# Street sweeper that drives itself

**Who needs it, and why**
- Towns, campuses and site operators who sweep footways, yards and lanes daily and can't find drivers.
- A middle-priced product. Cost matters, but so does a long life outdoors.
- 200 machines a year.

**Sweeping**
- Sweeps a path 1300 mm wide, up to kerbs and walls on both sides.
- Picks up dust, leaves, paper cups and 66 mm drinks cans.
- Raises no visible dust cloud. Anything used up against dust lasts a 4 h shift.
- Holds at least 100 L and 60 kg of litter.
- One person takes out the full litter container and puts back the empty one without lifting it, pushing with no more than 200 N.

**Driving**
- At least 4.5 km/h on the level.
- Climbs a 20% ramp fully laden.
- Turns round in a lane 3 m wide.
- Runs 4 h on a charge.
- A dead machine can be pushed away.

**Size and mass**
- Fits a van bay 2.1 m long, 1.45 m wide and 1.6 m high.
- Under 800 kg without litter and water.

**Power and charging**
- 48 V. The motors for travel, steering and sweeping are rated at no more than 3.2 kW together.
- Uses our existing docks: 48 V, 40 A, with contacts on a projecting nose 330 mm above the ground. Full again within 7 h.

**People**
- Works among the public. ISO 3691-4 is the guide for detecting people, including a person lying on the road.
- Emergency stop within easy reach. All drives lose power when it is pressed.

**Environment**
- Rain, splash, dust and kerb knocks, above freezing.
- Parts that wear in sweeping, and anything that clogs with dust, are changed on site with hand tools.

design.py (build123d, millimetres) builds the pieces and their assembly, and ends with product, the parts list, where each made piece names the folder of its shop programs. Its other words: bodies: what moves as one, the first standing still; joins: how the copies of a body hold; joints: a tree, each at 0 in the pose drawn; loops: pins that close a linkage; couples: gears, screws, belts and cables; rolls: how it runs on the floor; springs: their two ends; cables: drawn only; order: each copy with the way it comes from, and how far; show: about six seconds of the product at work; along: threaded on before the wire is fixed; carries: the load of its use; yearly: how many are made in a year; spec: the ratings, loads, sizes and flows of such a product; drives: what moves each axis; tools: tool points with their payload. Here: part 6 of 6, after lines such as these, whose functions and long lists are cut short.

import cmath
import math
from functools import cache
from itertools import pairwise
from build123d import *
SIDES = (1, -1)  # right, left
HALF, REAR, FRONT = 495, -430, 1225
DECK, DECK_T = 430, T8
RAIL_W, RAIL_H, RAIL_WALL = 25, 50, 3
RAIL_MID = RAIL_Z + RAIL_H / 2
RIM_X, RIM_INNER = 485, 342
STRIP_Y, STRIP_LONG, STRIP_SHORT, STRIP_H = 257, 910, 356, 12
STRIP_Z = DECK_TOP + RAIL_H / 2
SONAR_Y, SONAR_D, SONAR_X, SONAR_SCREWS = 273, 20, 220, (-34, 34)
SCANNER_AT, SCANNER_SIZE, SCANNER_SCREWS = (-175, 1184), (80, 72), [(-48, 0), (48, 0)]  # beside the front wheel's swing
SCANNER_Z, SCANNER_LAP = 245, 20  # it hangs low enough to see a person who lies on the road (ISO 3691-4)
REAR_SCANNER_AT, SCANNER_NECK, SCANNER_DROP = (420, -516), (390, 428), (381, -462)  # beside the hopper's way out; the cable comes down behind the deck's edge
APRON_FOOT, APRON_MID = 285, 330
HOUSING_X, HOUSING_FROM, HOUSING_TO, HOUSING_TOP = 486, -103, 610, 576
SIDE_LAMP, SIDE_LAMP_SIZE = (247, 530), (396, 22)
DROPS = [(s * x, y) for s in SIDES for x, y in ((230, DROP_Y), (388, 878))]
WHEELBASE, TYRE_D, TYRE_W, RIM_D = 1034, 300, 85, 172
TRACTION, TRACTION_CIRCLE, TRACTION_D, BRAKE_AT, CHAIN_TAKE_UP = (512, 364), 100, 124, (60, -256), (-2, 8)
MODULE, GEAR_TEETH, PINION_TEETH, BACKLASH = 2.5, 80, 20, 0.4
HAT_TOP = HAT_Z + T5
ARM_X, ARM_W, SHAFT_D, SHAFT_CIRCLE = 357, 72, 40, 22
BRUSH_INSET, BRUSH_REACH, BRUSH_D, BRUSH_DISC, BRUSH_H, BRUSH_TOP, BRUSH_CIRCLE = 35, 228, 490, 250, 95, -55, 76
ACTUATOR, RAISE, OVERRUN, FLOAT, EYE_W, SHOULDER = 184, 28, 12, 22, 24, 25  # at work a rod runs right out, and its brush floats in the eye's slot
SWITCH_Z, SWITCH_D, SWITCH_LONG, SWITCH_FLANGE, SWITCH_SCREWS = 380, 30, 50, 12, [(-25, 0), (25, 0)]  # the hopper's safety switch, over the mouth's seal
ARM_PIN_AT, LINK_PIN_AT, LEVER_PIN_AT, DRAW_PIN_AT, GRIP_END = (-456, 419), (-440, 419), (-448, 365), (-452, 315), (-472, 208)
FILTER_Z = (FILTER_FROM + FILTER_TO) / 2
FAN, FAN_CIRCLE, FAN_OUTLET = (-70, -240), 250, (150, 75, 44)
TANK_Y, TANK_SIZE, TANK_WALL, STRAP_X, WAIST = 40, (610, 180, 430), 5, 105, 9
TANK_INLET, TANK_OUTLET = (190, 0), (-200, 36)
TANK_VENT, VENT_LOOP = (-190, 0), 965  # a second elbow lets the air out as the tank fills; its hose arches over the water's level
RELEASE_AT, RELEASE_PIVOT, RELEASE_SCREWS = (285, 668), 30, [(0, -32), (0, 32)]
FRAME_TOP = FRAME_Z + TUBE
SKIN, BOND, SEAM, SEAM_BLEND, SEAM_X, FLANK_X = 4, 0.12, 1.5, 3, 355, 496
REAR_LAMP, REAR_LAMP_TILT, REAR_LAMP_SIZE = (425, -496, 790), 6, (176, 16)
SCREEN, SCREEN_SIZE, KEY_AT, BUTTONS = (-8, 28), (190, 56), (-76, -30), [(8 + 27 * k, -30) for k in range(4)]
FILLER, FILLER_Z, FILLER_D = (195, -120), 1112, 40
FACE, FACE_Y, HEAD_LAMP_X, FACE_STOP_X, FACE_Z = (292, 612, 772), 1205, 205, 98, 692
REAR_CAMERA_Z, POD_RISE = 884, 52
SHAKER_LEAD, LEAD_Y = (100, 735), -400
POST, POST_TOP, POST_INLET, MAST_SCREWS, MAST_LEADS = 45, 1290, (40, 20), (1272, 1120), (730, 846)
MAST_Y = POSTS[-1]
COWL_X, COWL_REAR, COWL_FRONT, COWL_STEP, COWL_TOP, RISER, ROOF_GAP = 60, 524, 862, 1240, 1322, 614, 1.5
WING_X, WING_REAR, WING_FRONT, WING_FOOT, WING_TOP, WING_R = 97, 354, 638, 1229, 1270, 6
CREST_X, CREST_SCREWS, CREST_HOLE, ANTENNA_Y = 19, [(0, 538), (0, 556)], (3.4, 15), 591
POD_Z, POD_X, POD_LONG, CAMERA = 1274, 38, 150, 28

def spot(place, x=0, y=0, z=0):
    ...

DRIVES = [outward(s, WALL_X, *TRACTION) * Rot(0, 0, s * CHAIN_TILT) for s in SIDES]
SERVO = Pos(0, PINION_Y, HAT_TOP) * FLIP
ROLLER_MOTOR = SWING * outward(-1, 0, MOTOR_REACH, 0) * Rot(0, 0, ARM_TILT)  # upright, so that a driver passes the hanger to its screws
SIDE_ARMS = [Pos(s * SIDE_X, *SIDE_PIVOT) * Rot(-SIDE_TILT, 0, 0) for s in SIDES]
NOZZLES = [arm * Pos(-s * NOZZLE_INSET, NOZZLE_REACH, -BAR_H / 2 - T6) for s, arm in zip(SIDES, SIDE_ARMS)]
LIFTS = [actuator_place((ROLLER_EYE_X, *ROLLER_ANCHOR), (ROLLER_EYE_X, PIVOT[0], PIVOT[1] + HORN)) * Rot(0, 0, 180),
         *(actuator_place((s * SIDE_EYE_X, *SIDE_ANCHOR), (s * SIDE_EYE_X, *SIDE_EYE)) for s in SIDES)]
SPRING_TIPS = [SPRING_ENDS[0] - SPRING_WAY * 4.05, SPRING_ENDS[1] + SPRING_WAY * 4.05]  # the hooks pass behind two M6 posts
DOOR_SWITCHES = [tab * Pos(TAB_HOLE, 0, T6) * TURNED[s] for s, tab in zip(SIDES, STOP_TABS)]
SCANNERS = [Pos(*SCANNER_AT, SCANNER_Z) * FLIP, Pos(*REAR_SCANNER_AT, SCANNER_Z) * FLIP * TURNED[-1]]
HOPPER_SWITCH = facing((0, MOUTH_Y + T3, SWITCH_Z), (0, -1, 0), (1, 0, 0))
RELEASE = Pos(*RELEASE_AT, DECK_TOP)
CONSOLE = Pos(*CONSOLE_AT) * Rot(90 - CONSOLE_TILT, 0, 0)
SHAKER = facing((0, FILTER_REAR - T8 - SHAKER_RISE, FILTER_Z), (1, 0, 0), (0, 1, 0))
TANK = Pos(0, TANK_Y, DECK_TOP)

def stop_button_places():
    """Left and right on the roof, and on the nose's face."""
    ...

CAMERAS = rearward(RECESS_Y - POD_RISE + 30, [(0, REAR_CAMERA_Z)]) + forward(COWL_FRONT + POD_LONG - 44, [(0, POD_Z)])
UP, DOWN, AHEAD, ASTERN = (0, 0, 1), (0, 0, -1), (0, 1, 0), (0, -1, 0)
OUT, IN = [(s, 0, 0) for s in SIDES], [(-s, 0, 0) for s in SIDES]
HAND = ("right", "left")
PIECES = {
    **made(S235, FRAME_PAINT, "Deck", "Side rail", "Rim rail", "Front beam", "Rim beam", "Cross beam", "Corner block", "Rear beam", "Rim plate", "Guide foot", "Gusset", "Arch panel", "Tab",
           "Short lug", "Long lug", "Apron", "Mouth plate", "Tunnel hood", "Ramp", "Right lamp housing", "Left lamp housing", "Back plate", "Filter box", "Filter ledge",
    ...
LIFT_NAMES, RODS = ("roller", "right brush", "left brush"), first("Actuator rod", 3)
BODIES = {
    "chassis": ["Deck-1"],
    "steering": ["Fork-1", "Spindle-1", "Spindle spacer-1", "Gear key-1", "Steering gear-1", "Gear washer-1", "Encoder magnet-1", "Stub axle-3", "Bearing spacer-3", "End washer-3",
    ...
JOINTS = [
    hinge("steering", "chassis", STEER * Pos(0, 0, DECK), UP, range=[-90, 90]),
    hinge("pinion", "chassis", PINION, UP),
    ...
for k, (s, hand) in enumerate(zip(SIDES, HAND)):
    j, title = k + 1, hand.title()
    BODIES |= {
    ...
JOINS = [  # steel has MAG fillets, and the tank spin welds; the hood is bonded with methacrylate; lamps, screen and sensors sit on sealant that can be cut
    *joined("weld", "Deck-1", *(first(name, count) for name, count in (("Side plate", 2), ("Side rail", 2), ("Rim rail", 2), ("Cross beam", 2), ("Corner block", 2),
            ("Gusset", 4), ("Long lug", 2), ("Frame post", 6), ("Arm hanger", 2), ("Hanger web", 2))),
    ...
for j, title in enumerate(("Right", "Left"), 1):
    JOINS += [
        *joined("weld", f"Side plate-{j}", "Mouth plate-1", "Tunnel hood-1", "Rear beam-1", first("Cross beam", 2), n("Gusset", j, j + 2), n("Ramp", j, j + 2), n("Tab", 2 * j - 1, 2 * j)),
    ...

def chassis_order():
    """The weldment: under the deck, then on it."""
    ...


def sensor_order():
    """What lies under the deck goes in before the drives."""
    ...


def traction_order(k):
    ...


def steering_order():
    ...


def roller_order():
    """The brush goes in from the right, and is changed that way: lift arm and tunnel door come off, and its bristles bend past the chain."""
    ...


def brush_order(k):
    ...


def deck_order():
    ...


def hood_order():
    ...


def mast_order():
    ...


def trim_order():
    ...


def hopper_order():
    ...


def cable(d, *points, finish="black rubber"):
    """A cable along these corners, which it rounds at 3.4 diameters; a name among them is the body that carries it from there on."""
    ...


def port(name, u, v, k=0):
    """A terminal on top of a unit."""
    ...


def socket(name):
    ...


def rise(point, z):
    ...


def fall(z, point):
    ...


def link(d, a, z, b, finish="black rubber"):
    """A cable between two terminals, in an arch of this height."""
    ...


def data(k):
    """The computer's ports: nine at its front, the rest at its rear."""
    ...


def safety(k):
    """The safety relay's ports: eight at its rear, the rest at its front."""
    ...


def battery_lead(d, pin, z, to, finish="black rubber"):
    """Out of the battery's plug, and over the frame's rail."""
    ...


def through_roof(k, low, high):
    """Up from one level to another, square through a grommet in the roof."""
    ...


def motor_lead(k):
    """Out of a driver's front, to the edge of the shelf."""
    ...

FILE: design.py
def breather_hose():
    """Up from the tank's top, down past the frame's rail, and with a steady fall along the channel under the rim."""
    x, y, z = spot(TANK, TANK_VENT[0] - 28, TANK_VENT[1], TANK_SIZE[2] + 15)
    return cable(10, (x, y, z), *rise((x - 40, y, z), VENT_LOOP), *fall(VENT_LOOP, (-350, y, 780)), *fall(680, (-318, y, 476)), (-410, y, 476),
                 *fall(462, (*DROPS[3], DECK - 30)), finish="blue plastic")


def side_cables(k):
    s, hand, arm, lift = SIDES[k], HAND[k], SIDE_ARMS[k], LIFTS[k + 1]

    def run(*points):
        return [(s * x, y, z) for x, y, z in points]

    return [
        cable(12, *motor_lead(2 + 2 * s), *run((240, 844, 350), (232, 700, TRACTION[1]), (232, TRACTION[0] + TRACTION_D / 2, TRACTION[1]))),
        cable(6, spot(RELEASE, 8.5 * s, 22, 12), spot(RELEASE, 8.5 * s, 75, 12), (226 + 4 * s, 862, 478), (226 + 4 * s, 862, 372), (s * 88, 740, 372),
              *(spot(DRIVES[k], 0, s * (BRAKE_AT[0] + v), BRAKE_AT[1]) for v in (40, 0))),
        cable(8, *motor_lead(2 + s), *run((120, 844, 700), (300, 890, 580), (300, 890, 468), (378, 890, 468), (378, 886, 305), (270, 895, 250)),
              f"{hand} brush arm", spot(arm, -(BRUSH_INSET + 90) * s, BRUSH_REACH, 90), spot(arm, -(BRUSH_INSET + 42) * s, BRUSH_REACH, 90)),
        cable(5, *rise(socket(f"{hand} brush lift"), 872), *run((280, 780, 872), (280, 872, 872), (280, 872, 470), (372, 872, 470), (372, 872, 380), (364, 862, 315)),
              f"{hand} brush actuator", spot(lift, -42 * s, -20, -33), spot(lift, -18 * s, -20, -33)),
        cable(8, *([(160, 720, 470), (235, 720, 470), (246, 862, 470), (246, 862, 320)] if s > 0 else [(112, 740, 475), (112, 800, 490), (-130, 822, 490), (-214, 864, 490), (-214, 864, 320)]),
              f"{hand} brush arm", spot(NOZZLES[k], -70 * s, -30, 125), spot(NOZZLES[k], 0, 0, 85), spot(NOZZLES[k], z=22), finish="blue plastic"),
        cable(4, *rise(data(k), 884), *run((290, 780, 884), (290, 860, 884), (290, 860, 482), (402, 880, 482), (402, 880, 410), (465.5, 880, 422), (465.5, 690, 422),
                                           (440, 560, RAIL_MID), (440, SONAR_Y, RAIL_MID), (HALF - RAIL_W - 6, SONAR_Y, RAIL_MID))),
        cable(4, *rise(safety(8 + k), 890), *run((285, 780, 890), (285, 866, 890), (285, 866, 476), (398, 888, 476), (398, 888, 402), (465.5, 880, 414), (465.5, 700, 414), (440, 665, 404)),
              *(spot(DOOR_SWITCHES[k], 0, 35, z) for z in (42, 9))),
        cable(4, *rise(data(2 + k), 890), *run((228, 866, 890), (228, 866, 368), (SONAR_X, 1120, 368), (SONAR_X, 1165, APRON_MID), (SONAR_X, FRONT - 21, APRON_MID))),
        cable(4, *rise(safety(k), 836), *run((295, 500, 836), (295, 470, 810), (322, 440, 810), (322, STRIP_Y, 810), (322, STRIP_Y, STRIP_Z), (RIM_X, STRIP_Y, STRIP_Z))),
        cable(4, *rise(socket(f"{hand} side lamp"), 842), *run((298, 215, 842), (298, 215, 810), (330, 235, 810), (330, SIDE_LAMP[0], 501), (425, SIDE_LAMP[0], 501), (452, *SIDE_LAMP),
                                                                 (HOUSING_X - 8, *SIDE_LAMP))),
        cable(4, *rise(socket(f"{hand} rear lamp"), 880), *run((290, 160, 880), (375, 135, 880), (375, -440, 800), (REAR_LAMP[0] - 25, *REAR_LAMP[1:]))),
        cable(4, *rise(socket(f"{hand} head lamp"), 878), *run((HEAD_LAMP_X, 780, 878), (HEAD_LAMP_X, 980, 878), (HEAD_LAMP_X, 1120, FACE_Z), (HEAD_LAMP_X, FACE_Y + BOND, FACE_Z))),
    ]


RED = "#b02018 rubber"
LEFT_STOP, RIGHT_STOP, FRONT_STOP = stop_button_places()
# 48 V, 100 A fuse, from the battery's keyed plug (plus, minus, 25 mm2): isolator, fuse, contactor, fused bus. The battery's management reports to the computer.
#   The precharge relay fills the bus through its resistor before the contactor closes.
#   The dock's contacts and the charging socket (40 A) are dead until the charger's own pilot supply closes their fused relay, so that a flat battery is charged too, with the key off.
#   Bus to five drivers (2 x 6 mm2 each): left wheel, left brush, roller, right brush, right wheel; each motor's cable has its phases, and its brake and encoder or Hall cores.
#   Bus to the steering servo (6 A) and the fan (11 A), which have their own drivers.
#   One signal chain (CAN from the computer, safe torque off from the safety relay) runs through the five drivers to the servo; the fan has a speed lead from the computer.
# 24 V, 16 A, from a converter on the bus, behind the contactor: the board, whose three bridges run the lifts and whose five switches run shaker, pump, valve and lamps, each behind a fuse.
# 12 V, 15 A, from a fused converter ahead of the contactor, which the key switches on: safety relay with scanners and coils, router, and computer,
#   which feeds and reads lidar, cameras, sonars, steering encoder, inertial unit and console.
# To the safety relay go three stop buttons in series, two scanners, bumper, three contact strips, the switches of both brush doors, of the hopper and of the brake lever, and the computer's watchdog.
#   It takes the drivers' torque off and drops the contactor, whose mirror contact it watches: every drive loses power, and the wheel brakes close.
#   The front scanner's outer field slows the machine to 0.15 m/s, from which it stops within the bumper's depth. It reverses only at a creep, watched by rear scanner, lidar and rear camera.
# A lever behind the right hood door lifts both brakes through Bowden cables, so that a dead machine can be pushed.
# Water: filler, tank, strainer and pump, valve, two nozzles. The tank's breather hose ends open under the deck, and is its overflow too.
# Plugs, the water hoses' clips and the ties that hold the harness to the frame are left out
CABLES = [
    battery_lead(10, -24, 905, port("Isolator", 24, 22), RED), battery_lead(10, 0, 915, port("Bus block", 100, 12)), battery_lead(4, 24, 930, data(13)),
    link(10, port("Isolator", -24, -22), 850, port("Main fuse", 30, 0), RED),
    link(10, port("Main fuse", -30, 0), 868, port("Contactor", 22, -16), RED), link(10, port("Contactor", -22, 16), 845, port("Bus block", 70, -12), RED),
    link(4, port("Main fuse", -40, 10), 880, port("Precharge relay", 15, 0), RED), link(4, port("Precharge relay", -15, 0), 812, port("Bus block", 112, 14), RED),
    link(7, port("Isolator", -24, 22), 836, port("Charge relay", 14, -14), RED), link(7, port("Bus block", 112, -14), 840, port("Charge relay", -14, -14)),
    link(9, port("Charging socket", 20, 0), 830, port("Charge relay", -14, 14)),
    cable(11, *rise(port("Charge relay", 14, 14), 900), (222, 843, 900), (222, 843, 366), (170, 1180, 366), (0, 1180, APRON_MID), (0, FRONT - 1, APRON_MID)),
    *(link(9, port("Bus block", 40 * k - 90, 14), 832, port("Motor driver", -20, -49, k)) for k in range(5)),
    *(link(4, port("Motor driver", 25, 49, k), 815, port("Motor driver", -25, 49, k + 1)) for k in range(4)), link(4, data(4), 850, port("Motor driver", -25, 49)),
    link(5, port("Main fuse", -40, -10), 828, port("Converter 12 V", 30, 24), RED), link(5, port("Bus block", -60, -14), 815, port("Converter 12 V", 0, 24)),
    link(7, port("Bus block", -85, -14), 820, port("Converter 24 V", 0, 24)), link(7, port("Converter 24 V", 40, -24), 856, socket("supply")),
    link(6, port("Converter 12 V", -30, -24), 845, data(7)), link(4, port("Converter 12 V", 30, -24), 805, port("Router", 0, 45)), link(5, port("Converter 12 V", -30, 24), 826, safety(7)),
    link(5, data(15), 842, port("Router", 0, -45)), link(4, data(14), 850, socket("bus")), link(4, data(16), 862, safety(4)),
    link(4, safety(15), 880, port("Contactor", -22, -16)), link(4, safety(14), 886, port("Precharge relay", 0, 0)), link(4, safety(13), 830, port("Motor driver", 25, -49)),

    cable(9, *rise(port("Bus block", -110, -14), 905), (FAN[0], 100, 905), (FAN[0], FAN[1] + 46, 905)),
    cable(4, *rise(data(17), 888), (FAN[0], 100, 888), (FAN[0], FAN[1] + 46, 888)),
    cable(8, *rise(port("Bus block", -110, 14), 880), (-70, 840, 880), *fall(880, spot(SERVO, z=-192))),
    link(4, port("Motor driver", 25, 49, 4), 885, spot(SERVO, 15, 0, -192)),
    cable(11, *motor_lead(2), (0, 844, 690), (-218, 845, 570), (-218, 845, 330), (-60, 800, 290), "roller arm", spot(ROLLER_MOTOR, z=70), spot(ROLLER_MOTOR, z=ARM_X - 200)),
    cable(5, *rise(socket("roller lift"), 896), (270, 860, 896), (270, 860, 458), (381, 860, 458), (381, 860, 290), "roller actuator", spot(LIFTS[0], 0, -95, -33), spot(LIFTS[0], 0, -58, -33)),
    cable(5, *rise(socket("pump"), 870), (-90, 838, 870), (-90, 838, 600), (-245, 720, 600), port("Water pump", -55, 0)),
    cable(4, *rise(socket("valve"), 876), (170, 838, 876), (170, 838, 600), *fall(600, port("Water valve", 22, 0))),
    cable(5, *rise(socket("shaker"), 886), (SHAKER_LEAD[0], LEAD_Y + 60, 886), (SHAKER_LEAD[0], LEAD_Y + 60, 805), (SHAKER_LEAD[0], LEAD_Y, 805), (SHAKER_LEAD[0], LEAD_Y, SHAKER_LEAD[1]),
          spot(SHAKER, 0, SHAKER_LEAD[1] - FILTER_Z, SHAKER_LEAD[0]), spot(SHAKER, 0, 65, SHAKER_LEAD[0]), spot(SHAKER, 0, 65), spot(SHAKER, 0, 33)),
    cable(4, *rise(data(5), 872), (-45, 838, 872), (-45, 838, 560), *fall(560, port("Inertial unit", 0, 0))),
    cable(4, *rise(data(6), 896), (-100, 900, 896), *fall(860, (0, WHEELBASE, HAT_TOP + 24))),
    cable(4, *rise(safety(10), 870), (-220, 858, 870), (-220, 858, 366), (-70, 1172, 366), (-70, 1172, RAIL_MID), (0, 1172, RAIL_MID), (0, FRONT, RAIL_MID)),
    cable(5, *rise(safety(11), 876), (-238, 862, 876), (-238, 862, 360), (-195, 1100, 360), *(spot(SCANNERS[0], -20, y, 25) for y in (84, SCANNER_SIZE[1] / 2))),
    cable(5, *rise(safety(6), 950), (285, -250, 950), (285, -366, 860), (285, -366, STRIP_Z), (SCANNER_DROP[0], -366, STRIP_Z), (*SCANNER_DROP, STRIP_Z), (*SCANNER_DROP, SCANNER_Z - 25),
          *(spot(SCANNERS[1], -20, y, 25) for y in (84, SCANNER_SIZE[1] / 2))),
    cable(4, *rise(safety(12), 882), (195, 838, 882), (195, 838, 600), (230, RELEASE_AT[1], 600), *(spot(RELEASE, x, 0, 16) for x in (-55, -12))),
    cable(4, *rise(safety(2), 912), (260, -250, 912), (234, LEAD_Y, 700), (234, LEAD_Y, STRIP_Z), (0, LEAD_Y, STRIP_Z), (0, REAR, STRIP_Z)),
    cable(5, *rise(safety(3), 960), spot(LEFT_STOP, z=-110), spot(LEFT_STOP, z=-40)),
    cable(5, *(spot(LEFT_STOP, 7, 0, z) for z in (-40, -75)), *(spot(RIGHT_STOP, -7, 0, z) for z in (-75, -40))),
    cable(5, *(spot(RIGHT_STOP, 7, 0, z) for z in (-40, -75)), (FACE_STOP_X, 860, 960), *(spot(FRONT_STOP, 0, 0, z) for z in (-95, -40))),
    cable(4, *rise(port("Converter 12 V", 0, -24), 966), (69, -340, 966), spot(CONSOLE, *KEY_AT, -72), spot(CONSOLE, *KEY_AT, -40)),
    cable(6, *rise(data(8), 980), (140, -300, 1000), spot(CONSOLE, *SCREEN, -90), spot(CONSOLE, *SCREEN)),
    *(cable(3, spot(CONSOLE, u, v, -35), spot(CONSOLE, u, v, -55), spot(CONSOLE, u / 2, SCREEN[1], -55), spot(CONSOLE, u / 2, SCREEN[1])) for u, v in BUTTONS),
    cable(5, *rise(data(9), 920), (0, 100, 920), (0, -300, REAR_CAMERA_Z), spot(CAMERAS[0])),
    cable(5, *rise(data(10), 912), (-120, 960, 890), (-60, 1090, FACE_Z), (0, 1150, FACE_Z), (0, FACE_Y + BOND, FACE_Z)),
    cable(6, *rise(data(11), 930), (0, 700, FRAME_TOP + POST_INLET[0]), *rise((0, MAST_Y, FRAME_TOP + POST_INLET[0]), COWL_TOP)),
    cable(5, *rise(data(12), 924), (-60, MAST_LEADS[1], 910), *through_roof(1, 910, POD_Z), spot(CAMERAS[1])),
    cable(4, *rise(port("Router", 25, 45), 940), *through_roof(0, 940, 1150), *rise((0, ANTENNA_Y, 1170), WING_TOP)),
    *side_cables(0), *side_cables(1),
    cable(4, *rise(safety(5), 906), (-229, 854, 906), (-229, 854, 405), (-229, 780, 405), (0, 640, 405), *(spot(HOPPER_SWITCH, z=-SWITCH_LONG - run) for run in (100, 0))),
    cable(25, (*FILLER, FILLER_Z - 45), (*FILLER, 988), *fall(975, spot(TANK, *TANK_INLET, TANK_SIZE[2] + 28)), finish="blue plastic"),
    cable(10, spot(TANK, TANK_OUTLET[0] - 28, TANK_SIZE[1] / 2 + 15, TANK_OUTLET[1]), (-380, 145, 474), (-380, 720, 470), (-275, 720, 470), finish="blue plastic"),
    cable(8, (-245, 760, 470), (-245, 805, 470), (130, 805, 460), (130, 740, 460), finish="blue plastic"),
    breather_hose(),
]


def drive(joint, fixed, moving, rated, peak, speed, **more):
    return {"joint": joint, "by": [fixed, moving], "rated": rated, "peak": peak, "speed": speed, **more}


product = {
    "name": "Driverless street sweeper",
    "yearly": 200,
    "pieces": PIECES,
    "bodies": BODIES,
    "joins": JOINS,
    "joints": JOINTS,
    "loops": [{"between": [f"{name} lift", f"{name} arm"], "at": spot(place, z=-ACTUATOR), "axis": OUT[0]} for name, place in zip(LIFT_NAMES, LIFTS)]
    + [{"between": ["catch arm", "catch lever"], "at": (0, *LEVER_PIN_AT), "axis": OUT[0]}],
    "couples": [
        *({"follows": f"{hand} motor", "drive": f"{hand} wheel", "between": [f"Motor sprocket-{j}", f"Wheel sprocket-{j}"], "belt": f"Chain-{j}"} for j, hand in enumerate(HAND, 1)),
        {"follows": "pinion", "drive": "steering", "ratio": -GEAR_TEETH / PINION_TEETH, "between": ["Steering pinion-1", "Steering gear-1"]},
        {"follows": "roller motor", "drive": "roller", "between": ["Motor pulley-1", "Roller pulley-1"], "belt": "Belt-1"},
    ],
    "springs": [{"copy": "Arm spring-1", "from": ["chassis", tuple(SPRING_TIPS[0])], "to": ["roller arm", tuple(SPRING_TIPS[1])]}],
    "rolls": {"along": AHEAD, "wheels": [["right wheel", "Tyre-1"], ["left wheel", "Tyre-2"], ["front wheel", "Tyre-3"]]},
    "drives": [
        *(drive(f"{hand} wheel", f"Traction motor-{j}", f"Traction output-{j}", 135, 270, 564, brake=True) for j, hand in enumerate(HAND, 1)),  # full torque up to half speed: 20% laden
        drive("steering", "Steering servo-1", "Steering output-1", 105, 190, 90),  # the driver holds the peak to what the gearbox bears
        drive("roller", "Roller motor-1", "Roller motor shaft-1", 14, 36, 3000),
        *(drive(f"{hand} brush", f"Brush motor-{j}", f"Brush output-{j}", 8, 16, 500) for j, hand in enumerate(HAND, 1)),
        *(drive(f"{name} lift", f"Actuator-{j}", RODS[j - 1], 750, 1000, 12, brake=True) for j, name in enumerate(LIFT_NAMES, 1)),
        drive("fan", "Fan housing-1", "Impeller-1", 1.6, 3, 18000),
        drive("shaker", "Shaker-1", "Shaker rotor-1", 0.2, 0.5, 18000),
    ],
    "tools": [{"on": "Hopper tray-1", "at": (0, -100, 230), "payload_kg": 60}],
    "carries": [{"on": ["Hopper tray-1"], "newtons": 600}],
    "cables": CABLES,
    "order": [*chassis_order(), *sensor_order(), *traction_order(0), *traction_order(1), *steering_order(), *roller_order(), *brush_order(0), *brush_order(1),
              *deck_order(), *hood_order(), *mast_order(), *trim_order(), *hopper_order()],
    "show": [
        {"move": {f"{name} lift": RAISE - 1 for name in LIFT_NAMES}, "seconds": 0.8},
        {"move": {"steering": 60}, "seconds": 0.6},
        {"move": {"steering": -60}, "seconds": 0.8},
        {"move": {"steering": 0, **{f"{name} lift": 0 for name in LIFT_NAMES}}, "seconds": 0.8},
        {"move": {"roll": 1500, "right brush": 1440, "left brush": 1440, "roller": 3600, "fan": 7200}, "seconds": 3, "steady": True},
    ],
    "spec": {"size": [1860, 1300, 1437], "grams": 690000, "volts": 48, "watts": 3200, "run_hours": 4,
             "flows": [{"of": "water", "bar": 0.1, "in": spot(TANK, *TANK_INLET, TANK_SIZE[2] + 24), "out": spot(TANK, TANK_OUTLET[0] - 24, TANK_SIZE[1] / 2 + 15, TANK_OUTLET[1]), "bore": 5}]},
}
